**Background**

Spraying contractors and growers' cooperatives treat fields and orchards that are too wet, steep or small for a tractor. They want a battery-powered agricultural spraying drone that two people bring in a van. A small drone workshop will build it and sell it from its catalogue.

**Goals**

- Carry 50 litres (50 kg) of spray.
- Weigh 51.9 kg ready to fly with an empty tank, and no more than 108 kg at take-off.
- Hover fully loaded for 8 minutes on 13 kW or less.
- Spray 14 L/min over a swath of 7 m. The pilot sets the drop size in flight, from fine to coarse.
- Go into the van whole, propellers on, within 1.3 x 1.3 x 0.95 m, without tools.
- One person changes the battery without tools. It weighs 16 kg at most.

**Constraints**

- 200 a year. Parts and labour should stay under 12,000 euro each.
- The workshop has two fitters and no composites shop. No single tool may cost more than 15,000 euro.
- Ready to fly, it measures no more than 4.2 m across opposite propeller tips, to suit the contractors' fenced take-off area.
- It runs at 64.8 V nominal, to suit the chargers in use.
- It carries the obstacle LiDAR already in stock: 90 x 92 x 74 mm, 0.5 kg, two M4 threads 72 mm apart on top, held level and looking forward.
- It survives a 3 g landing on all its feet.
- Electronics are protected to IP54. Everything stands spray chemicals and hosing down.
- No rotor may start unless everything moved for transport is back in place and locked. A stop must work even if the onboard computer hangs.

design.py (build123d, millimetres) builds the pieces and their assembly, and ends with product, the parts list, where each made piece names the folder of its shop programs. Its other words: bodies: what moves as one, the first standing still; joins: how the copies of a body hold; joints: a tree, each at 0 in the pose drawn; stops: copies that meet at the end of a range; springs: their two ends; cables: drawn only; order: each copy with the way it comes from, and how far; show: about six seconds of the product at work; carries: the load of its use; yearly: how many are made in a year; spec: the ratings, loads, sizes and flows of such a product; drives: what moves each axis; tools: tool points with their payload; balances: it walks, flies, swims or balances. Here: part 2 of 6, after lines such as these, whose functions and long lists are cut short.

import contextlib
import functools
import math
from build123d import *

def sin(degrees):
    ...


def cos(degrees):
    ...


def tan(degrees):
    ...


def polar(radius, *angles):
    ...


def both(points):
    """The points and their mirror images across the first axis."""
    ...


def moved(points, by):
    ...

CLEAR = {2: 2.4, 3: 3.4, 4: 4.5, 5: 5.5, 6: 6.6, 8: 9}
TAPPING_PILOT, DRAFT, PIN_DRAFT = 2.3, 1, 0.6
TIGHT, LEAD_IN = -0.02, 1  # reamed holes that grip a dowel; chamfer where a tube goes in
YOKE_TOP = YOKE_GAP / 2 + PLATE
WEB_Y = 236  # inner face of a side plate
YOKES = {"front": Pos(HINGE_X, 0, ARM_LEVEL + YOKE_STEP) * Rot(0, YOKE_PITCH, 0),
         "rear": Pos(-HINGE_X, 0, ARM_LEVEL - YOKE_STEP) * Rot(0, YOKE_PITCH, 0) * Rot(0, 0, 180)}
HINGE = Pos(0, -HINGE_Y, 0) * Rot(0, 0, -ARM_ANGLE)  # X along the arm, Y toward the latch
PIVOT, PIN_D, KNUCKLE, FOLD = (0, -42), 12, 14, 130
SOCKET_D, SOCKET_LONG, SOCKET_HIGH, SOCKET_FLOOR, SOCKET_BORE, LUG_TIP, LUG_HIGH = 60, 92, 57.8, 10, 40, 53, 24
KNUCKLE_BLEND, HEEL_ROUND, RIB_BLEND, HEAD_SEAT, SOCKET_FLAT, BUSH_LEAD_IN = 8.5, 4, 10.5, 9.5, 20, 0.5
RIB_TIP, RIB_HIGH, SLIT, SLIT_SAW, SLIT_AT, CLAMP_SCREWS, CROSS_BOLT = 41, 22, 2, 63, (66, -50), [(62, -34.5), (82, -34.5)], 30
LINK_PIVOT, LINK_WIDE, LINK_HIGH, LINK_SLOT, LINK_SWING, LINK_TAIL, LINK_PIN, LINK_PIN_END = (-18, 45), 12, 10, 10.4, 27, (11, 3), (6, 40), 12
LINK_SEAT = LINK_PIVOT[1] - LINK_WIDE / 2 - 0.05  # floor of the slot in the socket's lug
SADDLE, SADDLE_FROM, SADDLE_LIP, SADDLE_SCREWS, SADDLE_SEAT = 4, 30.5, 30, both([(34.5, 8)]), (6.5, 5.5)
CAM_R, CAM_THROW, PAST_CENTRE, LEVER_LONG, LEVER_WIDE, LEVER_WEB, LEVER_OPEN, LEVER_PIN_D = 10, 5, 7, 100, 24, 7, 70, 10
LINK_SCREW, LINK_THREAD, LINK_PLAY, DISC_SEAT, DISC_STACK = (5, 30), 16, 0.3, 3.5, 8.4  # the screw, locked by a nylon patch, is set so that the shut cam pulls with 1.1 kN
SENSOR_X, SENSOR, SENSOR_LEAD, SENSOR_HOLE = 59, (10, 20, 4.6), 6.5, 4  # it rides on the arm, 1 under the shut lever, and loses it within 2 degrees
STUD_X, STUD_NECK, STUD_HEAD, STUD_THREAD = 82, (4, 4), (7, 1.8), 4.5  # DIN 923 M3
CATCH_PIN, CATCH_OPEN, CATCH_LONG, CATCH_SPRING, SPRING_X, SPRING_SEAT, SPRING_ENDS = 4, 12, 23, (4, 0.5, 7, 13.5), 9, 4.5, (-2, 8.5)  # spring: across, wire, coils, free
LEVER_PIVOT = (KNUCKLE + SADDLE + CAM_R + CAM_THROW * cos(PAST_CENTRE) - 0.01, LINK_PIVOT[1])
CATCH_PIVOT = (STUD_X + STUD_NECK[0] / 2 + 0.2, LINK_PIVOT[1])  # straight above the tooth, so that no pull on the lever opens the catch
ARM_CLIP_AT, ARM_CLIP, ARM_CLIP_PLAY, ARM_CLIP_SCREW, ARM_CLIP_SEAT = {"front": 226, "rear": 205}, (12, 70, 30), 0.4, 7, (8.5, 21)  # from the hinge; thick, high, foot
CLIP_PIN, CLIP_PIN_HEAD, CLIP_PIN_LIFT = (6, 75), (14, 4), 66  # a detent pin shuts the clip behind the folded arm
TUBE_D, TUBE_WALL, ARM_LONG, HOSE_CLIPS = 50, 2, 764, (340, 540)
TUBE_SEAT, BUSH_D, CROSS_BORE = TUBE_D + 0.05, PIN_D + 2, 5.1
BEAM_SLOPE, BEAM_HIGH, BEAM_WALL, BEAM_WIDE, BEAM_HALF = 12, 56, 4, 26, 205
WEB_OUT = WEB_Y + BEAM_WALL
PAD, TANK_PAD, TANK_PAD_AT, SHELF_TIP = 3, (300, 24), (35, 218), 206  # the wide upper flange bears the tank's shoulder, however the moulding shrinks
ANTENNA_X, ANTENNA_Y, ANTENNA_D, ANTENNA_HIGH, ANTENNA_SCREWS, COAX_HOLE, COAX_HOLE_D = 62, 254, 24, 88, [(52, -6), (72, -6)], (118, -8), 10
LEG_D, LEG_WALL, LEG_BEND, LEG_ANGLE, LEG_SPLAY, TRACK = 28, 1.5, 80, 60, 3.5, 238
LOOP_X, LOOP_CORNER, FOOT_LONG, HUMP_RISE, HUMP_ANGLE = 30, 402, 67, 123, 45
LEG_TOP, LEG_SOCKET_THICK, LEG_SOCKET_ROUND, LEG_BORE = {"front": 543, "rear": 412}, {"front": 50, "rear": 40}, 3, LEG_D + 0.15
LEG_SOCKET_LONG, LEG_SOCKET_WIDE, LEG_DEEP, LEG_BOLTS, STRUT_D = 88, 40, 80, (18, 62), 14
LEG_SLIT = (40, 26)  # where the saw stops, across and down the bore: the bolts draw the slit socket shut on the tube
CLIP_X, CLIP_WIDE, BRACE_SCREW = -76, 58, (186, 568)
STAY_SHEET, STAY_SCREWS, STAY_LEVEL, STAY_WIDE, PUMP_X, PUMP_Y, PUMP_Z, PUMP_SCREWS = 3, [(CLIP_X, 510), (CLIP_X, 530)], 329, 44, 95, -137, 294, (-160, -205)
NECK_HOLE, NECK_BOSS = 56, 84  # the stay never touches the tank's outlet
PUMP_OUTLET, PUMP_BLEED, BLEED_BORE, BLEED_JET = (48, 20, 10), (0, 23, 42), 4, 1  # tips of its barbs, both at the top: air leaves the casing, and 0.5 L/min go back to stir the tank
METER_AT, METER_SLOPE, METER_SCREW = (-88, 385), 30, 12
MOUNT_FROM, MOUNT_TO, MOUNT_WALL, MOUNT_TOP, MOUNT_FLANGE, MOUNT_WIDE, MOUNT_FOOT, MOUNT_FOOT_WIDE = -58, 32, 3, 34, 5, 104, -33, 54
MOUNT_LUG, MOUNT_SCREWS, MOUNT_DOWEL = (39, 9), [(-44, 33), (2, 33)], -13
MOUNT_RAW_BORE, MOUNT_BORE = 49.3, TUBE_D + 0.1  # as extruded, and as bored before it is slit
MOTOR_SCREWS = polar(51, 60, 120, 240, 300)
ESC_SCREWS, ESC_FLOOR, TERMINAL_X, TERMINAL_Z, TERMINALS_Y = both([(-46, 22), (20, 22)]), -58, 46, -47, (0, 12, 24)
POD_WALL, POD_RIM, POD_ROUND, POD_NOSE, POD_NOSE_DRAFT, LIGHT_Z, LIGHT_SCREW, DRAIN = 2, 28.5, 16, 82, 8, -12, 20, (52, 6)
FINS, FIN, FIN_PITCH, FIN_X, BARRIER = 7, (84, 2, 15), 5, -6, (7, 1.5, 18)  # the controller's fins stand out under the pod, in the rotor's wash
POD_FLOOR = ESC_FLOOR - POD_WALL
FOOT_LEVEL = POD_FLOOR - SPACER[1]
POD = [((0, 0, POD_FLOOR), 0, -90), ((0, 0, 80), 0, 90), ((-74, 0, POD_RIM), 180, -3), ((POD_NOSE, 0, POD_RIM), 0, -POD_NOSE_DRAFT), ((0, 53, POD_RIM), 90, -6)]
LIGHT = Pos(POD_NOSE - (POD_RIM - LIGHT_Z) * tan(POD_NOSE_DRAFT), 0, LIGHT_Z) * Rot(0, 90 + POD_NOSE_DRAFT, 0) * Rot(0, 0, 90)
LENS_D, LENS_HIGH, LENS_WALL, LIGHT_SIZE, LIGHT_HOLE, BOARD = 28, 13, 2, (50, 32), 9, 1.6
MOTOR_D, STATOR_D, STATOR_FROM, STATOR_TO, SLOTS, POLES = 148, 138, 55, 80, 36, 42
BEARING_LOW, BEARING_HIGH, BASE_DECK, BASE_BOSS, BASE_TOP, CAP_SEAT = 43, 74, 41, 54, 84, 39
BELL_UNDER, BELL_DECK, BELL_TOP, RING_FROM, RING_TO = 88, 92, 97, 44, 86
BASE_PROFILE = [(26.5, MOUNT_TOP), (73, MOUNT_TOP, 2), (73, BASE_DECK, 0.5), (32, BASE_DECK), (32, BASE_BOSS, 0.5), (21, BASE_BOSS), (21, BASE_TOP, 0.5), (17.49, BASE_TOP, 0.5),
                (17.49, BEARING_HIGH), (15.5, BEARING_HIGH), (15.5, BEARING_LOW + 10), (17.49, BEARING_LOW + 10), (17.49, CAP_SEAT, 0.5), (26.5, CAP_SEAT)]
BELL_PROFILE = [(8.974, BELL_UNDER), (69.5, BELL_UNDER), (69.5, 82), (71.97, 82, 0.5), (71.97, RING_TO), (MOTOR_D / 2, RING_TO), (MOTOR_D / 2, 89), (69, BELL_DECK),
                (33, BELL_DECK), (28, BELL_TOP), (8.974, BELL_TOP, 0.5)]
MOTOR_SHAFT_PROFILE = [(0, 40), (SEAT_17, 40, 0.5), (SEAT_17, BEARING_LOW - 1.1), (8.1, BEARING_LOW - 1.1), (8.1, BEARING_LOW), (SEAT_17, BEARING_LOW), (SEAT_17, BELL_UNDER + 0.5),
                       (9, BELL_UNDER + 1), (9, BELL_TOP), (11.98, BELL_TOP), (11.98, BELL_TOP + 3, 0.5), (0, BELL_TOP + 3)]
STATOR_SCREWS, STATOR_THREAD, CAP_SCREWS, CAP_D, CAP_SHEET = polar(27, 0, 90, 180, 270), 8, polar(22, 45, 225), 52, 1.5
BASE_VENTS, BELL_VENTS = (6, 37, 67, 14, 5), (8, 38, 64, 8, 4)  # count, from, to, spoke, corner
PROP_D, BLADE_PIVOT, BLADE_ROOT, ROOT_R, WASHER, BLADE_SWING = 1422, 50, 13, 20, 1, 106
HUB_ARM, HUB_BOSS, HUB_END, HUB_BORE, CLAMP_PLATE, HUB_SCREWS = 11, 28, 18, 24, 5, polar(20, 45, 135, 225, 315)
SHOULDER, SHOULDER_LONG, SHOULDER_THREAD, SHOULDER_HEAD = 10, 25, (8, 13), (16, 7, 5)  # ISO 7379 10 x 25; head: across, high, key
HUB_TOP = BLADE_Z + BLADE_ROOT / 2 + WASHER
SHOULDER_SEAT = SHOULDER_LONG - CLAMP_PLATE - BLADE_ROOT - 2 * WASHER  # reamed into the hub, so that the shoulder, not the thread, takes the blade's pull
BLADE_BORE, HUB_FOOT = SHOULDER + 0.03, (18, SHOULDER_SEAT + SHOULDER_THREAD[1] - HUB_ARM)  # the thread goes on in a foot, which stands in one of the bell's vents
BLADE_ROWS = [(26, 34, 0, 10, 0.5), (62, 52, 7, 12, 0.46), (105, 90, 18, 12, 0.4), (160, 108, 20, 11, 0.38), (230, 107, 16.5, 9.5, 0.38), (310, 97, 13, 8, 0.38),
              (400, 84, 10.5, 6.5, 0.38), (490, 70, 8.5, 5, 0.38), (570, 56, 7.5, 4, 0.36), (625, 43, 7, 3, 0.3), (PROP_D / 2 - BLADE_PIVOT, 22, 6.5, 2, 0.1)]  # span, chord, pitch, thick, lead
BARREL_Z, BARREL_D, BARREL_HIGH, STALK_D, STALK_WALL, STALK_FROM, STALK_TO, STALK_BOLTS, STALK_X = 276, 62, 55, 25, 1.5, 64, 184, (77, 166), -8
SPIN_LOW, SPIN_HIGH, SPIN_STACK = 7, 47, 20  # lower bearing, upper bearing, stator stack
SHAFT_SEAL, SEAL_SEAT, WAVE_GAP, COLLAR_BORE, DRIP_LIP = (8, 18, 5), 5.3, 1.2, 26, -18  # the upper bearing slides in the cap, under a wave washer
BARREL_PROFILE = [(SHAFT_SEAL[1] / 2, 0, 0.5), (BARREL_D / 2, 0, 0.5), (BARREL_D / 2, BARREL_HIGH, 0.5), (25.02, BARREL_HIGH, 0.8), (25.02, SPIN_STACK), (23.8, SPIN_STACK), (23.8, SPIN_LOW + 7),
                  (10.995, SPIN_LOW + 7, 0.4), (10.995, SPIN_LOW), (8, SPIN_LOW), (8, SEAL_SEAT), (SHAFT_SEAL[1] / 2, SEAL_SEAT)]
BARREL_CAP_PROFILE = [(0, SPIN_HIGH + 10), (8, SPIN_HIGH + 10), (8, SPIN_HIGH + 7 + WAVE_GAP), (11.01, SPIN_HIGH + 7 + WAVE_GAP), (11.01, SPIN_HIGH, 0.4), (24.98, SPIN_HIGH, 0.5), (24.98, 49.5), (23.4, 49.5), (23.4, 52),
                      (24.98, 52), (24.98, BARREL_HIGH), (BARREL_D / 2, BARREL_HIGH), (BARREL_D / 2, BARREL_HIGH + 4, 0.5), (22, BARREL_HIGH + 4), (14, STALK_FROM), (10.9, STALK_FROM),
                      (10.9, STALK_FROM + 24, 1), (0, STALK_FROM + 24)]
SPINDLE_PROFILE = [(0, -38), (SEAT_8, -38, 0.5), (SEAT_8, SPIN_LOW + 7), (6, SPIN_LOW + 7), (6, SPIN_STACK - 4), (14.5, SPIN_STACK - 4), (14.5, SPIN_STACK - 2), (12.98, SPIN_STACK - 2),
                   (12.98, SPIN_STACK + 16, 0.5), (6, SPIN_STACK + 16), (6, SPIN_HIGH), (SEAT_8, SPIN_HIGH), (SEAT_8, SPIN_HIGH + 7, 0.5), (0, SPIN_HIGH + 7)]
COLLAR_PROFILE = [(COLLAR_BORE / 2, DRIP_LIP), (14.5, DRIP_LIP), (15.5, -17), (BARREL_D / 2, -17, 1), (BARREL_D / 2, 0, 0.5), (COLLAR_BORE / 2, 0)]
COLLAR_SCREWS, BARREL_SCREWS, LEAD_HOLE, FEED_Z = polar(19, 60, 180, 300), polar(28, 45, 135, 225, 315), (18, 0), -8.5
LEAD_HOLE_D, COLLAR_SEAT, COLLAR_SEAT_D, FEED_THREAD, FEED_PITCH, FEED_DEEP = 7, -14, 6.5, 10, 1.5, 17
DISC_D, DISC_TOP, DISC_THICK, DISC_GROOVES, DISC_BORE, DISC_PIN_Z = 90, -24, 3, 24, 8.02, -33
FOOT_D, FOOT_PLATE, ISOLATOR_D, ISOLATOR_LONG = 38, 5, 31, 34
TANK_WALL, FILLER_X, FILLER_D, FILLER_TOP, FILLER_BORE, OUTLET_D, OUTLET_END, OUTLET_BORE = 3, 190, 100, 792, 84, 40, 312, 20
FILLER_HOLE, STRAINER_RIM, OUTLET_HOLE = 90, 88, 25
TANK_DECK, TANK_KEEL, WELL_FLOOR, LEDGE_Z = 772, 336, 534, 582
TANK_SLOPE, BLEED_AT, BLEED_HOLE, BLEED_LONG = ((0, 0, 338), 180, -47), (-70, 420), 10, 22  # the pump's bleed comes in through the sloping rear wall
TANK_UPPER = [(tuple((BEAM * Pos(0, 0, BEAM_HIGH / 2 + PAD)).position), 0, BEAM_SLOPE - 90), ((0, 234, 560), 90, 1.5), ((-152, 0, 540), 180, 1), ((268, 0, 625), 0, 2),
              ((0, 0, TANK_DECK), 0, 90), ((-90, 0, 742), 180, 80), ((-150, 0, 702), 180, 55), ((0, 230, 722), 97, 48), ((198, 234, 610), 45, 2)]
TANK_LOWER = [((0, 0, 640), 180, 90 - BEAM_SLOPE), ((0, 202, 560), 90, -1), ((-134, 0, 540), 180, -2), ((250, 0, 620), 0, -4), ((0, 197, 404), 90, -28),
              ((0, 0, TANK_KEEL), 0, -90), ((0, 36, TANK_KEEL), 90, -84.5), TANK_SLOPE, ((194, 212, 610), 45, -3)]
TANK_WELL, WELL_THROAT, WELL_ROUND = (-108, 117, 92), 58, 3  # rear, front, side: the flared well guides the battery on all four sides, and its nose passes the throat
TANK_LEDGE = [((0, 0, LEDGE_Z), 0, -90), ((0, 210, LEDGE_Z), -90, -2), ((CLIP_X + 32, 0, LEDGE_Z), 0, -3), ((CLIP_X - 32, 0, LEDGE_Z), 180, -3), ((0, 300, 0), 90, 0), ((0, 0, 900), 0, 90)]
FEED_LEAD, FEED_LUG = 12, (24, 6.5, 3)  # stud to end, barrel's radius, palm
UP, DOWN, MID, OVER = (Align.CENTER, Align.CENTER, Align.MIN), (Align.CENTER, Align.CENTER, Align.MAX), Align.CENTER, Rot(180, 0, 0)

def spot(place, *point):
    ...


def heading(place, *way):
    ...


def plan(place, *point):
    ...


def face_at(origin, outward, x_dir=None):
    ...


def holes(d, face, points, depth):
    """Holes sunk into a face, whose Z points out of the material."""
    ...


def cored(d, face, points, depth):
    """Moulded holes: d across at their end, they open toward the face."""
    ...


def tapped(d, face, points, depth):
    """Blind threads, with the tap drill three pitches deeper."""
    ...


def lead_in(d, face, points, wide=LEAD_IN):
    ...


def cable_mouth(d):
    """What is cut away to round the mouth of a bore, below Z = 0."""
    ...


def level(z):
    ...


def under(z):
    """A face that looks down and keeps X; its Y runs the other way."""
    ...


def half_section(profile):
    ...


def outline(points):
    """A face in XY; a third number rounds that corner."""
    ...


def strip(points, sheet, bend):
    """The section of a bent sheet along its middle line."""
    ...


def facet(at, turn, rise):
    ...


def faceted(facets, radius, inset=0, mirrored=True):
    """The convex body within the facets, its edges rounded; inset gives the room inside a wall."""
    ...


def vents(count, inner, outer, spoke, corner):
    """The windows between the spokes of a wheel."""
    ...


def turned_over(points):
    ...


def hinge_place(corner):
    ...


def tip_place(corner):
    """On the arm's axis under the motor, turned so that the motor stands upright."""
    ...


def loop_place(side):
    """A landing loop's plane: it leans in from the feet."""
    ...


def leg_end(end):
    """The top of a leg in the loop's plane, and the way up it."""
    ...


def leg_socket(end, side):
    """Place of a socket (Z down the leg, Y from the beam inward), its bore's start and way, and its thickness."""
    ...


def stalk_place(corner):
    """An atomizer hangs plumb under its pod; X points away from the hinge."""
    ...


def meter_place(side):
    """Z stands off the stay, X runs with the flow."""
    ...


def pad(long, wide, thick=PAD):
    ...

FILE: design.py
def make_tank_pad():
    return pad(*TANK_PAD)


def make_clip_pad():
    return pad(CLIP_WIDE - 6, 12)


def make_tank_clip():
    """X along the aircraft, Y inward from the stay's outer face, Z above the ledge."""
    section = Plane.YZ * strip([(-STAY_SHEET / 2, STAY_SCREWS[0][1] - LEDGE_Z - 12), (-STAY_SHEET / 2, PAD + STAY_SHEET / 2), (29, PAD + STAY_SHEET / 2)], STAY_SHEET, 4)
    with BuildPart() as clip:
        extrude(section, CLIP_WIDE / 2, both=True)
        with BuildSketch(Plane.XZ), Locations(*[(0, z - LEDGE_Z) for x, z in STAY_SCREWS]):  # the clip is set down onto the tank in these slots
            SlotCenterToCenter(5, CLEAR[4], rotation=90)
        extrude(amount=STAY_SHEET, mode=Mode.SUBTRACT)
    return clip.part


def make_pump_stay():
    middle, floor, knee = WEB_OUT + STAY_SHEET / 2, STAY_LEVEL - STAY_SHEET / 2, STAY_LEVEL + 14
    section = Plane.YZ.offset(PUMP_X) * strip([(-middle, knee), (-middle, floor), (middle, floor), (middle, knee)], STAY_SHEET, 4)
    x, top = STAY_SCREWS[1][0], STAY_SCREWS[1][1] + 12
    hanger = outline([(x - 13, top, 5), (x + 13, top, 5), (-38, 405, 12), (PUMP_X + STAY_WIDE / 2, knee + 6, 3), (PUMP_X + STAY_WIDE / 2, knee - 2),
                      (PUMP_X - STAY_WIDE / 2, knee - 2), (PUMP_X - STAY_WIDE / 2, knee + 6), (-50, 395, 6), (-72, 364, 5), (-112, 387, 5), (-102, 404, 5), (-64, 412, 4)])
    x, z = BRACE_SCREW
    brace = outline([(14, 370), (26, 367), (x - 3, z - 16, 10), (x + 12, z - 4, 6), (x + 3, z + 13, 6), (x - 14, z - 2, 6), (x - 14, z - 14, 10)])
    hanger = (hanger + brace).faces()[0]
    hangers = [Plane.XZ.offset(y) * hanger for y in (WEB_OUT + STAY_SHEET, -WEB_OUT)]
    meter_screws = [tuple(spot(meter_place(-1), a, 0, 0))[::2] for a in (-METER_SCREW, METER_SCREW)]
    with BuildPart() as stay:
        extrude(section, STAY_WIDE / 2, both=True)
        extrude(hangers, STAY_SHEET, dir=(0, 1, 0))
        with Locations((PUMP_X, 0, STAY_LEVEL)):
            Cylinder(NECK_BOSS / 2, STAY_SHEET, align=DOWN)
        holes(NECK_HOLE, level(STAY_LEVEL), [(PUMP_X, 0)], STAY_SHEET)
        holes(CLEAR[4], level(STAY_LEVEL), [(PUMP_X, y) for y in PUMP_SCREWS], STAY_SHEET)
        outside = Plane.XZ.offset(WEB_OUT + STAY_SHEET)
        holes(CLEAR[4], outside, STAY_SCREWS + [BRACE_SCREW] + meter_screws, 2 * (WEB_OUT + STAY_SHEET))
    return stay.part


def make_antenna_bracket():
    """Y inward from the side plate's outer face, Z from the beam's middle."""
    shelf = BEAM_HIGH / 2
    section = Plane.YZ * strip([(-STAY_SHEET / 2, -16), (-STAY_SHEET / 2, shelf - STAY_SHEET / 2), (-27, shelf - STAY_SHEET / 2)], STAY_SHEET, 3)
    with BuildPart() as bracket:
        extrude(section, 18, both=True)
        holes(CLEAR[4], Plane.XZ.offset(STAY_SHEET), moved(ANTENNA_SCREWS, (-ANTENNA_X, 0)), STAY_SHEET)
        holes(CLEAR[6], level(shelf), [(0, WEB_OUT - ANTENNA_Y)], STAY_SHEET)
    return bracket.part


# Landing gear

def loop_path():
    """The corners of a loop's middle line, from the front top to the rear top."""
    toe = LOOP_CORNER + LEG_BEND * tan(90 - LEG_ANGLE / 2)
    heel = LOOP_CORNER - FOOT_LONG - LEG_BEND * tan(HUMP_ANGLE / 2)
    front = [Vector(toe, 0, 0), Vector(heel, 0, 0), Vector(heel - HUMP_RISE / tan(HUMP_ANGLE), 0, HUMP_RISE)]
    return [leg_end("front")[0], *front, *(Vector(-p.X, 0, p.Z) for p in front[::-1]), leg_end("rear")[0]]


def loop_bolts(side):
    """The cross bolts' axes in a loop's own frame."""
    back = loop_place(side).inverse()
    return [face_at(spot(back * leg_socket(end, side)[0], 0, 0, z), heading(back, 0, side, 0)) for end in YOKES for z in LEG_BOLTS]


def landing_loop(side):
    path = loop_path()
    with BuildPart() as loop:
        with BuildLine():
            FilletPolyline(*path, radius=LEG_BEND)
        with BuildSketch(Plane(path[0], z_dir=path[1] - path[0])):
            Circle(LEG_D / 2)
            Circle(LEG_D / 2 - LEG_WALL, mode=Mode.SUBTRACT)
        sweep()
        for bolt in loop_bolts(side):
            holes(CLEAR[6], bolt, [(0, 0)], 60)
    return loop.part


def make_right_loop():
    return landing_loop(-1)


def make_left_loop():
    return landing_loop(1)


def leg_axis(end):
    """Z down the socket's bore, from its floor."""
    place, start, way, thick = leg_socket(end, -1)
    return face_at(start, way, (1, 0, 0))


def leg_socket_block(end):
    bore, thick = leg_axis(end), LEG_SOCKET_THICK[end]
    mouth = LEG_DEEP / bore.z_dir.Z + LEAD_IN  # above the high side of the slanted bore's rim
    with BuildPart() as socket:
        with BuildSketch(level(LEG_DEEP)):
            RectangleRounded(LEG_SOCKET_WIDE, thick, LEG_SOCKET_ROUND, align=(MID, Align.MIN))
        extrude(amount=-LEG_SOCKET_LONG)
        holes(LEG_BORE, bore.offset(mouth), [(0, 0)], mouth)
        lead_in(LEG_BORE, bore.offset(mouth), [(0, 0)], 2.5 * LEAD_IN)
        with BuildSketch(Plane(Location(bore) * Rot(90, 0, 0))), Locations(*[(way * LEG_SLIT[0], LEG_SLIT[1] + LEG_DEEP / 2) for way in (1, -1)]):
            SlotCenterToCenter(LEG_DEEP, SLIT_SAW, rotation=90)
        extrude(amount=SLIT / 2, both=True, mode=Mode.SUBTRACT)
        holes(CLEAR[6], Plane.XZ, [(0, z) for z in LEG_BOLTS], thick)
    return socket.part


def make_front_leg_socket():
    return leg_socket_block("front")


def make_rear_leg_socket():
    return leg_socket_block("rear")


def strut_half(end):
    return WEB_Y - LEG_SOCKET_THICK[end]


def strut(end):
    with BuildPart() as bar:
        Cylinder(STRUT_D / 2, 2 * strut_half(end))
        for face in (level(strut_half(end)), under(-strut_half(end))):
            tapped(6, face, [(0, 0)], 18)
    return bar.part


def make_front_strut():
    return strut("front")


def make_rear_strut():
    return strut("rear")


# Arm

def socket_plan():
    eye, heel = Pos(*PIVOT) * Face(Wire.make_circle(KNUCKLE)), PIVOT[1] - KNUCKLE
    face = (outline([(0, heel), (KNUCKLE, heel, HEEL_ROUND), (KNUCKLE, LUG_TIP), (0, LUG_TIP)]) + eye).faces()[0]
    return face.fillet_2d(KNUCKLE_BLEND, [face.vertices().sort_by_distance((0, PIVOT[1] + KNUCKLE, 0))[0]])


def socket_section():
    """The barrel with its clamping rib and a flat for the lever, seen along the arm."""
    r, half = SOCKET_D / 2, SOCKET_FLAT / 2
    a, b = both(polar(r, 2 * math.degrees(math.atan2(half, r))))
    barrel = Face(Wire([Edge.make_three_point_arc(a, (-r, 0), b), *Wire.make_polygon([b, (r, -half), (r, half), a], close=False).edges()]))
    shape = barrel + outline([(-RIB_TIP, -RIB_HIGH / 2, 2), (0, -RIB_HIGH / 2), (0, RIB_HIGH / 2), (-RIB_TIP, RIB_HIGH / 2, 2)])
    face = (shape & Face.make_rect(200, SOCKET_HIGH)).faces()[0]
    return face.fillet_2d(RIB_BLEND, face.vertices().sort_by_distance((-r, 0, 0))[:2])


def socket_root():
    """Knuckle and lug, seen along the arm."""
    half = [(PIVOT[1] - KNUCKLE, SOCKET_HIGH / 2), (22, SOCKET_HIGH / 2), (LUG_TIP, LUG_HIGH / 2, 2)]
    return outline(half + [(y, -z, *r) for y, z, *r in half[::-1]])


def stud_seat():
    return face_at((STUD_X, SOCKET_D / 2, 0), (0, 1, 0), (1, 0, 0))


def sensor_seat():
    """On the socket's flat; Y points at the sensor's lead."""
    return face_at((SENSOR_X, SOCKET_D / 2, 0), (0, 1, 0), (1, 0, 0))


def make_arm_socket():
    root, barrel = socket_plan(), Plane.YZ.offset(KNUCKLE) * socket_section()
    shoulders, butt = Plane.YZ * socket_root(), face_at((0, 0, 0), (-1, 0, 0), (0, 1, 0))
    cable_way = butt * cable_mouth(SOCKET_BORE)
    with BuildPart() as socket:
        extrude(root, SOCKET_HIGH / 2, dir=(0, 0, 1), both=True)
        extrude(shoulders, KNUCKLE + 1, dir=(1, 0, 0), both=True, mode=Mode.INTERSECT)
        extrude(barrel, SOCKET_LONG - KNUCKLE, dir=(1, 0, 0))
        mouth = Plane.YZ.offset(SOCKET_LONG)
        holes(TUBE_SEAT, mouth, [(0, 0)], SOCKET_LONG - SOCKET_FLOOR)
        lead_in(TUBE_SEAT, mouth, [(0, 0)])
        holes(SOCKET_BORE, mouth, [(0, 0)], SOCKET_LONG)
        add(cable_way, mode=Mode.SUBTRACT)
        holes(CLEAR[3], butt, SADDLE_SCREWS, KNUCKLE)
        holes(SADDLE_SEAT[0], butt, SADDLE_SCREWS, SADDLE_SEAT[1])
        holes(3, stud_seat(), [(0, 0)], SOCKET_D / 4)
        holes(3, sensor_seat(), [(0, 0)], SOCKET_D / 4)
        holes(SENSOR_HOLE, sensor_seat(), [(0, SENSOR_LEAD)], SOCKET_D / 4)
        with Locations((0, LINK_SEAT, 0)):  # the link swings into this slot
            Box(KNUCKLE, 20, LINK_SLOT, align=(Align.MIN, Align.MIN, MID), mode=Mode.SUBTRACT)
        with BuildSketch(), Locations((SLIT_AT[0] + 30, SLIT_AT[1])):
            SlotCenterToCenter(60, SLIT_SAW)
        extrude(amount=SLIT / 2, both=True, mode=Mode.SUBTRACT)
        top = level(SOCKET_HIGH / 2)
        holes(BUSH_D, top, [PIVOT], SOCKET_HIGH)
        lead_in(BUSH_D, top, [PIVOT], BUSH_LEAD_IN)
        lead_in(BUSH_D, under(-SOCKET_HIGH / 2), turned_over([PIVOT]), BUSH_LEAD_IN)
        holes(CROSS_BORE, top, [(CROSS_BOLT, 0)], SOCKET_HIGH)
        holes(HEAD_SEAT, top, CLAMP_SCREWS, (SOCKET_HIGH - RIB_HIGH) / 2)
        holes(CLEAR[5], level(RIB_HIGH / 2), CLAMP_SCREWS, RIB_HIGH / 2)
        holes(5, level(0), CLAMP_SCREWS, SOCKET_HIGH / 2)
    return socket.part


def turned(profile):
    with BuildPart() as piece:
        revolve(half_section(profile), Axis.Z)
    return piece.part


def ring(outer, inner, high, edge=0):
    with BuildPart() as piece:
        Cylinder(outer / 2, high, align=UP)
        Cylinder(inner / 2, high, align=UP, mode=Mode.SUBTRACT)
        if edge:
            chamfer(piece.edges().filter_by(GeomType.CIRCLE), edge)
    return piece.part


def hinge_pin_profile():
    grip, r = 2 * YOKE_TOP + 0.2, PIN_D / 2 - 0.015  # groove for a DIN 471 12 x 1 circlip
    return [(0, -grip - 4), (r, -grip - 4, 0.6), (r, -grip - 1.1), (5.75, -grip - 1.1), (5.75, -grip), (r, -grip), (r, 0), (8.5, 0), (8.5, 3, 0.8), (0, 3)]


def make_hinge_pin():
    return turned(hinge_pin_profile())


def saddle_outline():
    """The cam lies against its lip, which keeps the link home until the lever is open."""
    face, r = KNUCKLE + SADDLE, CAM_R + 0.1
    foot, middle, lip = moved(polar(r, 180, 180 - SADDLE_LIP / 2, 180 - SADDLE_LIP), (face + r, LINK_PIVOT[1] + CAM_THROW * sin(PAST_CENTRE)))
    back = Wire.make_polygon([lip, (face, LUG_TIP), (KNUCKLE, LUG_TIP), (KNUCKLE, SADDLE_FROM), (face, SADDLE_FROM), foot], close=False)
    return Face(Wire([Edge.make_three_point_arc(foot, middle, lip), *back.edges()]))


def make_cam_saddle():
    shape = saddle_outline()
    with BuildPart() as saddle:
        extrude(shape, LUG_HIGH / 2, dir=(0, 0, 1), both=True)
        with Locations((KNUCKLE, LINK_SEAT, 0)):
            Box(2 * SADDLE, LUG_TIP, LINK_SLOT, align=(Align.MIN, Align.MIN, MID), mode=Mode.SUBTRACT)
        holes(3, Plane.YZ.offset(KNUCKLE + SADDLE), SADDLE_SCREWS, SADDLE)
    return saddle.part


def link_long():
    return LEVER_PIVOT[0] - LINK_PIVOT[0] - LEVER_PIN_D / 2 - LINK_PLAY


def link_outline():
    (tail, r), half = LINK_TAIL, LINK_WIDE / 2
    slope = math.degrees(math.asin((half - r) / tail))
    eye = half * tan(slope / 2)
    return outline([(-half / sin(slope), 0, r), (-eye, -half, half), (link_long(), -half), (link_long(), half), (-eye, half, half)])


def make_latch_link():
    """Its flats run in the lever's slot, so the lever can't swivel."""
    shape = link_outline()
    with BuildPart() as link:
        extrude(shape, LINK_HIGH / 2, dir=(0, 0, 1), both=True)
        holes(LINK_PIN[0] + 0.03, level(LINK_HIGH / 2), [(0, 0)], LINK_HIGH)
        tapped(LINK_SCREW[0], Plane.YZ.offset(link_long()), [(0, 0)], LINK_THREAD)
    return link.part


def lever_outline():
    (x, y), rest = polar(CAM_THROW, 180 - PAST_CENTRE)[0], SOCKET_D / 2 - LINK_PIVOT[1]  # the heel lies on the socket's flat
    back, belly = (x, y + CAM_R), (x, y - CAM_R)
    cam = Face(Wire([Edge.make_three_point_arc(back, (x - CAM_R, y), belly), Edge.make_line(belly, back)]))
    handle = outline([back, belly, (36, belly[1], 12), (42, rest, 1), (57, rest, 1), (66, LEVER_WEB + 0.5, 10), (LEVER_LONG, 9, 2.5), (LEVER_LONG, 15, 2.5), (50, back[1], 60)])
    return (cam + handle).faces()[0]


def web_front():
    """The front of the lever's web, from its inner corner outward: it meets the link when the lever is open."""
    x = (LINK_WIDE / 2 - LEVER_WEB * cos(LEVER_OPEN)) / sin(LEVER_OPEN)
    return [(x, LEVER_WEB), *moved(polar(2 * CAM_R, 180 - LEVER_OPEN), (x, LEVER_WEB))]


def catch_x():
    return CATCH_PIVOT[0] - LEVER_PIVOT[0]


def spring_face(x, y, way):
    return face_at((x, y, 0), (0, way, 0), (1, 0, 0))


def make_latch_lever():
    shape, front, top = lever_outline(), web_front(), level(LEVER_WIDE / 2)
    channel = outline([(LEVER_LONG, LEVER_WEB), *front, (-2 * CAM_R, front[1][1]), (-2 * CAM_R, -2 * CAM_R), (LEVER_LONG, -2 * CAM_R)])
    with BuildPart() as lever:
        extrude(shape, LEVER_WIDE / 2, dir=(0, 0, 1), both=True)
        extrude(channel, LINK_SLOT / 2, dir=(0, 0, 1), both=True, mode=Mode.SUBTRACT)
        holes(LEVER_PIN_D, top, [(0, 0)], LEVER_WIDE)
        holes(CATCH_PIN + TIGHT, top, [(catch_x(), 0)], LEVER_WIDE)
        holes(SPRING_SEAT, spring_face(catch_x() + SPRING_X, LEVER_WEB, -1), [(0, 0)], SPRING_ENDS[1] - LEVER_WEB)
    return lever.part


def trigger_top():
    """Pulled, the trigger's tip meets the lever's web."""
    return (LEVER_WEB - 1 - (CATCH_LONG - 1) * sin(CATCH_OPEN)) / cos(CATCH_OPEN) + 1


def catch_outline():
    """Its bevelled tooth snaps under the stud's head; its nose rests on the lever's web."""
    tooth, top = SOCKET_D / 2 + STUD_NECK[1] - CATCH_PIVOT[1] - 0.2, trigger_top()
    return outline([(-8, LEVER_WEB, 1), (-8, 1, 2), (-3.5, -5.5, 2), (3.2, -5.5, 1.6), (3.2, tooth, 1.6), (0, tooth), (0, tooth - 0.4), (2, tooth - 3.3), (6, tooth - 3.3, 1), (8, -6, 6),
                    (13, top - 4, 6), (CATCH_LONG, top - 4, 2), (CATCH_LONG, top, 1), (5, top, 6), (-3, LEVER_WEB, 1)])


def make_safety_catch():
    shape = catch_outline()
    with BuildPart() as catch:
        extrude(shape, LINK_HIGH / 2, dir=(0, 0, 1), both=True)
        holes(CATCH_PIN + 0.1, level(LINK_HIGH / 2), [(0, 0)], LINK_HIGH)
        holes(SPRING_SEAT, spring_face(SPRING_X, LEVER_WEB, 1), [(0, 0)], LEVER_WEB - SPRING_ENDS[0])
    return catch.part


def make_catch_spring():
    across, wire, coils, free = CATCH_SPRING
    return ring(across, across - 2 * wire, SPRING_ENDS[1] - SPRING_ENDS[0])


def make_catch_stud():
    (neck, high), (head, thick) = STUD_NECK, STUD_HEAD
    with BuildPart() as stud:
        revolve(half_section([(0, -STUD_THREAD), (1.5, -STUD_THREAD), (1.5, 0), (neck / 2, 0), (neck / 2, high), (head / 2, high), (head / 2, high + thick, 0.5), (0, high + thick)]), Axis.Z)
        with Locations((0, 0, high + thick)):
            Box(0.8, head, thick / 2, align=DOWN, mode=Mode.SUBTRACT)
    return stud.part


def make_disc_springs():
    """Four packs of four nested discs, as the shut cam presses them: 0.6 shorter than free."""
    pack = DISC_STACK / 4
    notch = lambda r, into, z: [(r, z - 0.1), (r + into, z), (r, z + 0.1)]
    return turned([(2.6, 0), (5, 0), *notch(5, -2, 2 * pack), (5, DISC_STACK), (2.6, DISC_STACK), *notch(2.6, 2, 3 * pack)[::-1], *notch(2.6, 2, pack)[::-1]])


def lever_pin_profile():
    r, end = LEVER_PIN_D / 2 - 0.025, LEVER_WIDE / 2
    return [(0, -end), (r, -end, 0.5), (r, end, 0.5), (0, end)]


def make_lever_pin():
    side = Plane.YZ.offset(LEVER_PIN_D / 2)
    with BuildPart() as pin:
        revolve(half_section(lever_pin_profile()), Axis.Z)
        holes(CROSS_BORE, side, [(0, 0)], LEVER_PIN_D)
        holes(LINK_SLOT, side, [(0, 0)], LEVER_PIN_D / 2 - DISC_SEAT)
    return pin.part


def make_hinge_sensor():
    """Its lead leaves through a spigot, which keeps it from turning; the other end senses the lever's cheek."""
    with BuildPart() as sensor:
        with BuildSketch():
            RectangleRounded(*SENSOR[:2], 1)
        extrude(amount=SENSOR[2])
        with Locations((0, SENSOR_LEAD, 0)):
            Cylinder(SENSOR_HOLE / 2 - 0.1, 2, align=DOWN)
        holes(CLEAR[3], level(SENSOR[2]), [(0, 0)], SENSOR[2])
    return sensor.part


def folded_axis():
    """How far a folded arm lies from the side plate."""
    return -plan(HINGE, *PIVOT)[1] - PIVOT[1] - WEB_OUT


def clip_pin_face():
    return face_at((ARM_CLIP[1] / 2, folded_axis() + (TUBE_D + CLIP_PIN[0]) / 2 + 0.1, 0), (1, 0, 0), (0, 1, 0))


def make_arm_clip():
    """A fork: X up, Y from the side plate."""
    (thick, high, foot), r, axis = ARM_CLIP, TUBE_D / 2 + ARM_CLIP_PLAY, folded_axis()
    tip = clip_pin_face().origin.Y + 12
    half = [(foot / 2, 0), (foot / 2, 12, 10), (high / 2, axis - 14, 25), (high / 2, tip, 3), (r + 2, tip, 1), (r, tip - 6, 5), (r, axis - r, r - 0.1)]
    shape, back = outline(half + [(-x, *rest) for x, *rest in half[::-1]]), face_at((0, axis, 0), (0, 1, 0), (1, 0, 0))
    with BuildPart() as clip:
        extrude(shape, thick / 2, dir=(0, 0, 1), both=True)
        holes(CLEAR[4], back, [(way * ARM_CLIP_SCREW, 0) for way in (1, -1)], axis)
        holes(ARM_CLIP_SEAT[0], back, [(way * ARM_CLIP_SCREW, 0) for way in (1, -1)], axis - ARM_CLIP_SEAT[1])
        holes(CLIP_PIN[0] + 0.2, clip_pin_face(), [(0, 0)], high)
    return clip.part


def make_clip_pin():
    """Its sprung ball stands out under the lower jaw; it is left out"""
    (d, long), (across, high) = CLIP_PIN, CLIP_PIN_HEAD
    return turned([(0, -long), (d / 2, -long, 1), (d / 2, 0), (across / 2, 0, 1), (across / 2, high, 1), (0, high)])


def arm_tube(corner):
    """The dowel's hole sets the motor upright, so left and right differ."""
    dowel = Plane((hinge_place(corner) * Pos(SOCKET_FLOOR, 0, 0)).inverse() * tip_place(corner) * Pos(MOUNT_DOWEL, 0, TUBE_D / 2))
    with BuildPart() as tube:
        with BuildSketch(Plane.YZ):
            Circle(TUBE_D / 2)
            Circle(TUBE_D / 2 - TUBE_WALL, mode=Mode.SUBTRACT)
        extrude(amount=ARM_LONG + MOUNT_TO - SOCKET_FLOOR)
        chamfer([edge for edge in tube.edges().filter_by(GeomType.CIRCLE) if edge.radius > TUBE_D / 2 - 1], 0.8)
        holes(CROSS_BORE, level(TUBE_D / 2), [(CROSS_BOLT - SOCKET_FLOOR, 0)], TUBE_D)
        holes(6.1, dowel, [(0, 0)], TUBE_D)
        holes(SENSOR_HOLE + 1, sensor_seat(), [(-SOCKET_FLOOR, SENSOR_LEAD)], SOCKET_D / 4)
    return tube.part


def make_right_arm_tube():
    return arm_tube("front right")

def make_left_arm_tube():
    return arm_tube("front left")


def mount_section(bore=MOUNT_BORE):
    """The extrusion seen along the arm: a ring between the motor's flange and the controller's foot."""
    r, deck, (tip, lug) = TUBE_D / 2, MOUNT_TOP - MOUNT_FLANGE, MOUNT_LUG
    with BuildSketch() as section:
        Circle(r + MOUNT_WALL)
        with Locations((0, deck + MOUNT_FLANGE / 2)):
            RectangleRounded(MOUNT_WIDE, MOUNT_FLANGE, 1)
        Polygon((-20, 18), (20, 18), (26, deck), (-26, deck), align=None)
        with Locations((0, MOUNT_FOOT + 2.5)):
            RectangleRounded(MOUNT_FOOT_WIDE, 5, 1)
        with Locations((0, MOUNT_FOOT + 6)):
            Rectangle(20, 8)
        with Locations(((tip + r) / 2 - 1, 0)):
            RectangleRounded(tip - r + 2, 2 * lug, 1)
        Circle(bore / 2, mode=Mode.SUBTRACT)
    return section.face()


def make_motor_mount():
    section = Plane.YZ.offset(MOUNT_FROM) * mount_section()
    with BuildPart() as mount:
        extrude(section, MOUNT_TO - MOUNT_FROM, dir=(1, 0, 0))
        lead_in(MOUNT_BORE, -Plane.YZ.offset(MOUNT_FROM), [(0, 0)])
        Box(2 * ARM_LONG, MOUNT_LUG[0], SLIT, align=(MID, Align.MIN, MID), mode=Mode.SUBTRACT)
        holes(CLEAR[5], level(MOUNT_TOP), MOTOR_SCREWS, MOUNT_FLANGE)
        holes(5, level(MOUNT_LUG[1]), MOUNT_SCREWS, MOUNT_LUG[1])
        holes(CLEAR[5], level(0), MOUNT_SCREWS, MOUNT_LUG[1])
        holes(4, under(MOUNT_FOOT), ESC_SCREWS, 5)
        holes(6, under(MOUNT_FOOT), [(MOUNT_DOWEL, 0)], 10)
    return mount.part


def make_speed_controller():
    high = MOUNT_FOOT - ESC_FLOOR
    with BuildPart() as esc:
        with BuildSketch(level(ESC_FLOOR)), Locations(((MOUNT_FROM + TERMINAL_X) / 2 + 2, 0)):
            RectangleRounded(TERMINAL_X - MOUNT_FROM - 4, 60, 2)
        extrude(amount=high)
        with Locations((FIN_X, 0, ESC_FLOOR)), GridLocations(0, FIN_PITCH, 1, FINS):
            Box(*FIN, align=DOWN)
        with Locations(*[(TERMINAL_X, (a + b) / 2, MOUNT_FOOT - 2) for a, b in zip(TERMINALS_Y, TERMINALS_Y[1:])]):  # insulating ribs part the phases, whose lugs are then sealed with silicone
            Box(*BARRIER, align=(Align.MIN, MID, Align.MAX))
        holes(CLEAR[4], level(MOUNT_FOOT), ESC_SCREWS, high)
        holes(4, Plane.YZ.offset(TERMINAL_X), [(y, TERMINAL_Z) for y in TERMINALS_Y], 9)
        with BuildSketch(Plane.YZ.offset(TERMINAL_X)), Locations((-18, TERMINAL_Z + 1)):  # potted entry of the supply and signal leads
            RectangleRounded(22, 14, 2)
        extrude(amount=12)
    return esc.part


def ring_lug(stud):
    with BuildPart() as lug:
        with BuildSketch(), Locations((4, 0)):
            SlotOverall(17.5, 9.5)
        extrude(amount=1.2)
        with Locations((7, 0, 3.6)):
            Cylinder(3.5, 10, rotation=(0, 90, 0), align=UP)
        Cylinder(CLEAR[stud] / 2, 4, mode=Mode.SUBTRACT)
    return lug.part


def make_feed_lug():
    long, r, palm = FEED_LUG
    with BuildPart() as lug:
        with BuildSketch(), Locations((4.5, 0)):
            SlotOverall(long, 15)
        extrude(amount=palm)
        with Locations((9, 0, r)):
            Cylinder(r, long - 9, rotation=(0, 90, 0), align=UP)
        Cylinder(3.2, 2 * palm, mode=Mode.SUBTRACT)
    return lug.part


def pod_notch():
    """The tube enters through this slot in the pod's wall."""
    r = TUBE_D / 2 + 0.6
    shape = Face(Wire.make_circle(r)) + outline([(-r, 0), (r, 0), (r + 1.5, POD_RIM + 12), (-r - 1.5, POD_RIM + 12)])
    return Solid.extrude(Plane.YZ.offset(-60) * shape.faces()[0], (-70, 0, 0))


def pod_openings():
    """Screw holes, a drain and the fins' window in the floor."""
    floor, window = level(POD_FLOOR - 1), Wire.make_rect(FIN[0] + 4, (FINS - 1) * FIN_PITCH + FIN[1] + 3)
    shapes = [Pos(FIN_X, 0) * Face(window.fillet_2d(2, window.vertices())), *(Pos(*p) * Face(Wire.make_circle(d / 2)) for d, p in [(8, DRAIN), *((CLEAR[4], p) for p in ESC_SCREWS)])]
    return [Solid.extrude(floor * shape, (0, 0, POD_WALL + 2)) for shape in shapes]


def make_motor_pod():
    skin, room, openings = faceted(POD, POD_ROUND), faceted(POD, POD_ROUND, POD_WALL), [pod_notch(), *pod_openings()]
    with BuildPart() as pod:
        add(skin)
        add(room, mode=Mode.SUBTRACT)
        split(bisect_by=level(POD_RIM), keep=Keep.BOTTOM)
        add(openings, mode=Mode.SUBTRACT)
        holes(CLEAR[3], Plane(LIGHT), [(-LIGHT_SCREW, 0), (LIGHT_SCREW, 0)], POD_WALL + 1)
        holes(LIGHT_HOLE, Plane(LIGHT), [(0, 0)], POD_WALL + 1)
    return pod.part


def lens_dome(inset):
    with BuildPart() as dome:
        Cone(LENS_D / 2 - inset, LENS_D / 2 - inset - (LENS_HIGH - inset) * tan(6), LENS_HIGH - inset, align=UP)
        fillet(dome.edges().sort_by(Axis.Z)[-1], 7 - inset)
    return dome.part


def make_lens():
    skin, room = lens_dome(0), lens_dome(LENS_WALL)
    with BuildPart() as lens:
        with BuildSketch():
            SlotOverall(*LIGHT_SIZE)
        extrude(amount=LENS_WALL)
        add(skin)
        add(room, mode=Mode.SUBTRACT)
        holes(CLEAR[3], level(LENS_WALL), [(-LIGHT_SCREW, 0), (LIGHT_SCREW, 0)], LENS_WALL)
    return lens.part


def make_light_board():
    with BuildPart() as board:
        with BuildSketch():
            SlotOverall(*LIGHT_SIZE)
        extrude(amount=BOARD)
        holes(3.2, level(BOARD), [(-LIGHT_SCREW, 0), (LIGHT_SCREW, 0)], BOARD)
    return board.part


# Motor

def make_motor_base():
    windows = [level(MOUNT_TOP) * w for w in vents(*BASE_VENTS)]
    with BuildPart() as base:
        revolve(half_section(BASE_PROFILE), Axis.Z)
        extrude(windows, BASE_DECK - MOUNT_TOP, dir=(0, 0, 1), mode=Mode.SUBTRACT)
        holes(5, level(BASE_DECK), MOTOR_SCREWS, BASE_DECK - MOUNT_TOP)
        tapped(4, level(BASE_BOSS), STATOR_SCREWS, STATOR_THREAD)
        tapped(3, under(CAP_SEAT), [(x, -y) for x, y in CAP_SCREWS], 6)
    return base.part


def make_bearing_cap():
    with BuildPart() as cap:
        Cylinder(CAP_D / 2, CAP_SHEET, align=UP)
        holes(CLEAR[3], level(CAP_SHEET), CAP_SCREWS, CAP_SHEET)
    return cap.part


def bell_vents():
    """Two of them lie under the blades' pivots."""
    return [Rot(0, 0, -180 / BELL_VENTS[0]) * window for window in vents(*BELL_VENTS)]


def make_motor_bell():
    windows = [level(BELL_UNDER) * w for w in bell_vents()]
    with BuildPart() as bell:
        revolve(half_section(BELL_PROFILE), Axis.Z)
        extrude(windows, BELL_DECK - BELL_UNDER, dir=(0, 0, 1), mode=Mode.SUBTRACT)
        holes(6, level(BELL_TOP), HUB_SCREWS, BELL_TOP - BELL_UNDER)
    return bell.part


def make_motor_shaft():
    return turned(MOTOR_SHAFT_PROFILE)


def make_stator_core():
    r = STATOR_D / 2
    with BuildPart() as core:
        with BuildSketch(level(STATOR_FROM)):
            Circle(r)
            Circle(r - 15, mode=Mode.SUBTRACT)
            with PolarLocations(0, SLOTS, 180 / SLOTS):
                Polygon((r - 16, -2.4), (r - 2, -3.6), (r - 2, -1), (r + 1, -1), (r + 1, 1), (r - 2, 1), (r - 2, 3.6), (r - 16, 2.4), align=None, mode=Mode.SUBTRACT)
            Circle(r - 14)
            Circle(r - 21, mode=Mode.SUBTRACT)
        extrude(amount=STATOR_TO - STATOR_FROM)
        with BuildSketch(level(BASE_BOSS)):  # carrier
            Circle(r - 19)
            Circle(21.03, mode=Mode.SUBTRACT)
            with PolarLocations(40, 8, 22.5):
                Circle(6.5, mode=Mode.SUBTRACT)
        extrude(amount=4)
        holes(CLEAR[4], level(BASE_BOSS + 4), STATOR_SCREWS, 4)
    return core.part


def make_stator_windings():
    r, middle, stack = STATOR_D / 2, (STATOR_FROM + STATOR_TO) / 2, STATOR_TO - STATOR_FROM
    with BuildPart() as coil:
        with BuildSketch(Plane.YZ.offset(r - 13.5)), Locations((0, middle)):
            SlotOverall(stack + 10, 9.2, rotation=90)
            Rectangle(4.8, stack, mode=Mode.SUBTRACT)
        extrude(amount=11)
    with BuildPart() as windings:
        with PolarLocations(0, SLOTS):
            add(coil.part)
        with BuildSketch(level(STATOR_FROM - 6)):  # the phases' connecting ring
            Circle(r - 6)
            Circle(r - 10, mode=Mode.SUBTRACT)
        extrude(amount=2.5)
    return windings.part


def make_magnet_ring():
    with BuildPart() as rotor:
        with BuildSketch(level(RING_FROM)):
            Circle(MOTOR_D / 2)
            Circle(MOTOR_D / 2 - 2, mode=Mode.SUBTRACT)
        extrude(amount=RING_TO - RING_FROM)
        with BuildSketch(level(STATOR_FROM)), PolarLocations(STATOR_D / 2 + 2.1, POLES):
            Rectangle(3, 8.6)
        extrude(amount=STATOR_TO - STATOR_FROM)
    return rotor.part


# Propeller

def hub_outline():
    with BuildSketch() as shape:
        SlotCenterToCenter(2 * BLADE_PIVOT, 2 * HUB_END)
        Circle(HUB_BOSS)
        fillet([v for v in shape.vertices() if abs(abs(v.Y) - HUB_END) < 0.01 and abs(v.X) < HUB_BOSS], 12)
    return shape.face()


def make_blade_hub():
    shape, high, pivots = hub_outline(), HUB_TOP - BELL_TOP, [(-BLADE_PIVOT, 0), (BLADE_PIVOT, 0)]
    with BuildPart() as hub:
        extrude(shape, HUB_ARM, dir=(0, 0, 1))
        Cylinder(HUB_BOSS, high, align=UP)
        holes(HUB_BORE, under(0), [(0, 0)], high)  # centres on the shaft's head
        lead_in(HUB_BORE, under(0), [(0, 0)], BUSH_LEAD_IN)
        holes(CLEAR[6], level(high), HUB_SCREWS, high)
        with Locations(*pivots):
            Cylinder(HUB_FOOT[0] / 2, HUB_FOOT[1], align=DOWN)
        holes(SHOULDER, level(HUB_ARM), pivots, SHOULDER_SEAT)
        holes(SHOULDER_THREAD[0], level(HUB_ARM), pivots, HUB_ARM + HUB_FOOT[1])
    return hub.part


def make_blade_clamp():
    shape = hub_outline()
    with BuildPart() as plate:
        extrude(shape, CLAMP_PLATE, dir=(0, 0, 1))
        holes(CLEAR[6], level(CLAMP_PLATE), HUB_SCREWS, CLAMP_PLATE)
        holes(BLADE_BORE, level(CLAMP_PLATE), [(-BLADE_PIVOT, 0), (BLADE_PIVOT, 0)], CLAMP_PLATE)
        holes(18, level(CLAMP_PLATE), [(0, 0)], CLAMP_PLATE)
    return plate.part


def make_blade_washer():
    """Picked by thickness so that the clamp plate squeezes it: that is the blade's friction."""
    return ring(30, SHOULDER + 0.2, WASHER + 0.03)


def aerofoil(span, chord, pitch, thick, lead):
    shape = [(1, -0.04), (0.7, -0.1), (0.35, -0.3), (0.1, -0.32), (0, 0), (0.1, 0.45), (0.35, 0.62), (0.7, 0.42), (1, 0.04)]
    points = [spot(Pos(span, 0, 0) * Rot(pitch, 0, 0), 0, (lead - a) * chord, b * thick - thick / 6) for a, b in shape]
    return Wire([Edge.make_spline(points, parameters=list(range(len(points)))), Edge.make_line(points[-1], points[0])])


@functools.cache
def blade():
    """It turns counter-clockwise, seen from above."""
    wing = Solid.make_loft([aerofoil(*row) for row in BLADE_ROWS])
    with BuildPart() as piece:
        with BuildSketch(), Locations((15, 0)):
            SlotOverall(2 * ROOT_R + 30, 2 * ROOT_R)
        extrude(amount=BLADE_ROOT / 2, both=True)
        add(wing)
        Cylinder(SHOULDER / 2 + 0.03, BLADE_ROOT, mode=Mode.SUBTRACT)
    return piece.part


def make_ccw_blade():
    return blade()


def make_cw_blade():
    return mirror(blade(), Plane.XZ)


# Atomizer

def foot_axis():
    """The stalk's axis, seen from the foot's plate."""
    return (tip_place("rear left") * Pos(0, 0, FOOT_LEVEL)).inverse() * stalk_place("rear left")


def stalk_bolt(z):
    """Cross bolts lie square to the arm."""
    return face_at((0, 0, z), (0, 1, 0), (1, 0, 0))


def foot_place():
    top = spot(foot_axis(), 0, 0, STALK_TO)
    return Location(Plane(top, x_dir=Vector(0, 1, 0).cross(heading(foot_axis(), 0, 0, 1)), z_dir=heading(foot_axis(), 0, 0, 1)))


def foot_skin():
    """Z up the stalk from its top; the plate lies aslant under the pod."""
    floor, middle = Plane(foot_place().inverse()), (ESC_SCREWS[0][0] + ESC_SCREWS[2][0]) / 2
    with BuildPart() as skin:
        with BuildSketch(level(-ISOLATOR_LONG)):
            Circle(FOOT_D / 2)
        extrude(amount=2 * ISOLATOR_LONG, taper=-PIN_DRAFT)
        split(bisect_by=floor, keep=Keep.BOTTOM)
        with BuildSketch(floor), Locations((middle, 0)):
            RectangleRounded(ESC_SCREWS[2][0] - ESC_SCREWS[0][0] + 12, 2 * ESC_SCREWS[0][1] + 12, 6)
        extrude(amount=FOOT_PLATE / floor.z_dir.Z, dir=(0, 0, -1))
    return skin.part


def foot_blank():
    skin = foot_skin()
    with BuildPart() as foot:
        add(skin)
        cored(ISOLATOR_D - 0.7, level(ISOLATOR_LONG), [(0, 0)], 2 * ISOLATOR_LONG)  # squeezes the rubber sleeve
    return foot.part


def make_stalk_foot():
    blank, floor = foot_blank(), Plane(foot_place().inverse())
    with BuildPart() as foot:
        add(blank)
        holes(CLEAR[4], floor, ESC_SCREWS, FOOT_PLATE)
        holes(CLEAR[4], stalk_bolt(STALK_BOLTS[1] - STALK_TO).offset(FOOT_D), [(0, 0)], 2 * FOOT_D)
    return foot.part


def make_stalk_isolator():
    with BuildPart() as sleeve:
        Cylinder(ISOLATOR_D / 2, ISOLATOR_LONG, align=DOWN)
        Cylinder(STALK_D / 2 - 0.3, ISOLATOR_LONG, align=DOWN, mode=Mode.SUBTRACT)  # stretched onto the stalk
        holes(CLEAR[4], stalk_bolt(STALK_BOLTS[1] - STALK_TO).offset(20), [(0, 0)], 40)
    return sleeve.part


def make_stalk():
    with BuildPart() as stalk:
        with BuildSketch(level(STALK_FROM)):
            Circle(STALK_D / 2)
            Circle(STALK_D / 2 - STALK_WALL, mode=Mode.SUBTRACT)
        extrude(amount=STALK_TO - STALK_FROM)
        for z in STALK_BOLTS:
            holes(CLEAR[4], stalk_bolt(z).offset(20), [(0, 0)], 40)
    return stalk.part


def make_atomizer_barrel():
    with BuildPart() as barrel:
        revolve(half_section(BARREL_PROFILE), Axis.Z)
        tapped(3, level(BARREL_HIGH), BARREL_SCREWS, 7)
        tapped(3, under(0), [(x, -y) for x, y in COLLAR_SCREWS], 7)
    return barrel.part


def make_atomizer_cap():
    with BuildPart() as cap:
        revolve(half_section(BARREL_CAP_PROFILE), Axis.Z)
        holes(CLEAR[3], level(BARREL_HIGH + 4), BARREL_SCREWS, 4)
        holes(LEAD_HOLE_D, level(STALK_FROM), [LEAD_HOLE], STALK_FROM - SPIN_HIGH)
        holes(CLEAR[4], stalk_bolt(STALK_BOLTS[0]).offset(20), [(0, 0)], 40)
    return cap.part


def make_atomizer_spindle():
    with BuildPart() as spindle:
        revolve(half_section(SPINDLE_PROFILE), Axis.Z)
        holes(3, stalk_bolt(DISC_PIN_Z).offset(5), [(0, 0)], 10)
    return spindle.part


def make_shaft_seal():
    """Its lip faces the liquid."""
    shaft, across, high = SHAFT_SEAL
    return turned([(8, 0), (across / 2 + 0.1, 0), (across / 2 + 0.1, high, 0.4), (4.6, high), (shaft / 2 - 0.2, 1.5), (4.6, 0.6), (5.8, 1), (5.8, 3.8), (8, 3.8)])


def make_wave_washer():
    sheet, wave = 0.25, 5.2
    waves = Plane.XZ * strip([(k * wave, WAVE_GAP - sheet / 2 + 0.06 if k % 2 else -0.2) for k in range(-3, 4)], sheet, 2)
    with BuildPart() as washer:
        extrude(waves, 12, both=True)
        Cylinder(10.85, 6, mode=Mode.INTERSECT)
        Cylinder(8.5, 6, mode=Mode.SUBTRACT)
    return washer.part


def make_feed_collar():
    with BuildPart() as collar:
        revolve(half_section(COLLAR_PROFILE), Axis.Z)
        holes(CLEAR[3], level(0), COLLAR_SCREWS, -DRIP_LIP)
        holes(COLLAR_SEAT_D, level(COLLAR_SEAT), COLLAR_SCREWS, COLLAR_SEAT - DRIP_LIP)
        port = Plane.YZ.offset(BARREL_D / 2)
        holes(FEED_THREAD, port, [(0, FEED_Z)], BARREL_D / 2 - 4)
    return collar.part


def disc_blank():
    with BuildPart() as disc:
        with Locations((0, 0, DISC_TOP)):
            Cylinder(DISC_D / 2, DISC_THICK, align=DOWN)
            Cone(7, 7.3, 14, align=DOWN)
            Cone(3.7, 3.85, 14, align=DOWN, mode=Mode.SUBTRACT)
        with BuildSketch(level(DISC_TOP)), PolarLocations(DISC_D / 2, DISC_GROOVES):
            SlotOverall(DISC_D - 30, 2.5)
        extrude(amount=-1, mode=Mode.SUBTRACT)
    return disc.part


def make_spray_disc():
    blank = disc_blank()
    with BuildPart() as disc:
        add(blank)
        holes(DISC_BORE, level(DISC_TOP), [(0, 0)], 14)
        holes(3, stalk_bolt(DISC_PIN_Z).offset(10), [(0, 0)], 20)
    return disc.part


def make_atomizer_stator():  # frameless motor 50 x 14
    with BuildPart() as stator:
        Cylinder(25, 14, align=UP)
        with Locations((0, 0, -4)):
            Cylinder(23.4, 22, align=UP)
            Cylinder(17.5, 22, align=UP, mode=Mode.SUBTRACT)
            with PolarLocations(17.5, 18):
                Box(2.4, 1.2, 22, align=UP, mode=Mode.SUBTRACT)
    return stator.part


def make_atomizer_rotor():
    with BuildPart() as rotor:
        Cylinder(16.9, 18, align=UP)
        Cylinder(13, 18, align=UP, mode=Mode.SUBTRACT)
        with PolarLocations(16.9, 20):
            Box(4.2, 0.5, 18, align=UP, mode=Mode.SUBTRACT)
    return rotor.part


def barb(place, bore, long):
    with Locations(place):
        Cylinder(bore / 2, long, align=UP)
        with Locations(*[(0, 0, long * k / 4) for k in (1, 2, 3)]):
            Cone(bore / 2 + 0.7, bore / 2, long / 4, align=UP)


def hose_tail(bore):
    """The end of a hose, on its barb; Z from the barb's tip."""
    return turned([(bore / 2, -16), (bore / 2 + 2, -16), (bore / 2 + 2, 0), (bore / 2, 0)])


def ear_clamp(bore):
    with BuildPart() as clamp:
        with BuildSketch(level(-12)):
            Circle(bore / 2 + 2.3)
            with Locations((bore / 2 + 2.5, 0)):
                RectangleRounded(4, 4, 1)
            Circle(bore / 2 + 1.7, mode=Mode.SUBTRACT)
        extrude(amount=7)
    return clamp.part


def make_drip_valve():
    """X out from the collar's rim."""
    with BuildPart() as valve:
        with Locations((-FEED_DEEP, 0, 0)):
            Cylinder(FEED_THREAD / 2, FEED_DEEP, rotation=(0, 90, 0), align=UP)
        Cylinder(8, 17, rotation=(0, 90, 0), align=UP)
        with Locations((9, 0, 0)):
            Cylinder(6.5, 24, align=UP)
        barb(Pos(9, 0, 24), 8, 18)
        holes(6, level(42), [(9, 0)], 45)
        holes(6, Plane.YZ.offset(12), [(0, 0)], 12 + FEED_DEEP)
    return valve.part


def make_hose_clip():
    with BuildPart() as clip:
        with BuildSketch(Plane.YZ):
            Circle(TUBE_D / 2 + 1.5)
            with Locations((TUBE_D / 2 + 7.5, 0)):
                Circle(7.7)
                Circle(6.2, mode=Mode.SUBTRACT)
            Circle(TUBE_D / 2, mode=Mode.SUBTRACT)
        extrude(amount=6, both=True)
    return clip.part


# Tank and plumbing

def tank_well(grow=0):
    (rear, front, side), r = TANK_WELL, WELL_ROUND + grow
    half = [(front + grow, side + grow, r + 1), (rear - grow, side + grow, r + 1), (rear - grow, WELL_THROAT + grow, 14 - grow), (-2 * front, WELL_THROAT + grow, r + 1)]
    shape = level(WELL_FLOOR - grow) * outline(half + [(x, -y, corner) for x, y, corner in half[::-1]])
    with BuildPart() as well:
        extrude(shape, 260, taper=-DRAFT)
        fillet(well.edges().group_by(Axis.Z)[0], r)
    return well.part


@functools.cache
def tank_body(inset=0):
    """The closed moulding; with inset, the room in it."""
    upper, lower, well = faceted(TANK_UPPER, 12, inset), faceted(TANK_LOWER, 24, inset), tank_well(inset)
    ledge = faceted(TANK_LEDGE, 6, -inset, mirrored=False)
    with BuildPart() as tank:
        add(upper)
        add(lower)
        if inset:
            fillet(tank.edges(Select.NEW), inset)
        add(well, mode=Mode.SUBTRACT)
        fillet(tank.edges(Select.NEW), 8 - inset)
        add([ledge, ledge.mirror(Plane.XZ)], mode=Mode.SUBTRACT)
        fillet(tank.edges(Select.NEW), 6 - inset)
    return tank.part


def bleed_seat():
    (x, y, z), turn, rise = TANK_SLOPE
    return facet((x + (BLEED_AT[1] - z) * tan(rise), *BLEED_AT), turn, rise)


def make_tank():
    skin, room = tank_body(), tank_body(TANK_WALL)
    with BuildPart() as tank:
        add(skin)
        add(room, mode=Mode.SUBTRACT)
        holes(FILLER_HOLE, level(TANK_DECK), [(FILLER_X, 0)], TANK_WALL + 1)
        holes(OUTLET_HOLE, under(TANK_KEEL), [(PUMP_X, 0)], TANK_WALL + 1)
        holes(BLEED_HOLE, bleed_seat(), [(0, 0)], TANK_WALL + 1)
    return tank.part


def weld_neck(d, bore, hole, long):
    """A threaded fitting that is spun onto the tank's wall; Z out from the wall."""
    return turned([(bore / 2, -3), (hole / 2 - 0.2, -3, 0.6), (hole / 2 - 0.2, 0), (d / 2 + 7, 0), (d / 2 + 7, 3, 1), (d / 2, 3), (d / 2, long, 0.6), (bore / 2, long)])


def make_filler_neck():
    body = weld_neck(FILLER_D, FILLER_BORE, FILLER_HOLE, FILLER_TOP - TANK_DECK)
    with BuildPart() as neck:
        add(body)
        holes(STRAINER_RIM + 1, level(FILLER_TOP - TANK_DECK), [(0, 0)], 2)  # the strainer lies flush, so the lid seals on the neck
    return neck.part


def make_outlet_neck():
    return weld_neck(OUTLET_D, OUTLET_BORE, OUTLET_HOLE, TANK_KEEL - OUTLET_END)


def make_bleed_nipple():
    flange = weld_neck(BLEED_HOLE, BLEED_BORE - 1.5, BLEED_HOLE, 5)
    with BuildPart() as nipple:
        add(flange)
        barb(Pos(0, 0, 4), BLEED_BORE, BLEED_LONG - 4)
        holes(BLEED_BORE - 1.5, level(BLEED_LONG), [(0, 0)], BLEED_LONG)
    return nipple.part


def make_tank_lid():
    """Z from the neck's top."""
    with BuildPart() as lid:
        revolve(half_section([(3, 1.5), (FILLER_D / 2, 1.5), (FILLER_D / 2, -16), (57, -16), (55, 5, 3), (12, 6), (10, 10), (3, 10)]), Axis.Z)  # the bore is the breather
        with Locations((0, 0, -16)), PolarLocations(59, 12):  # grip
            Cylinder(5, 24, align=UP, mode=Mode.SUBTRACT)
    return lid.part
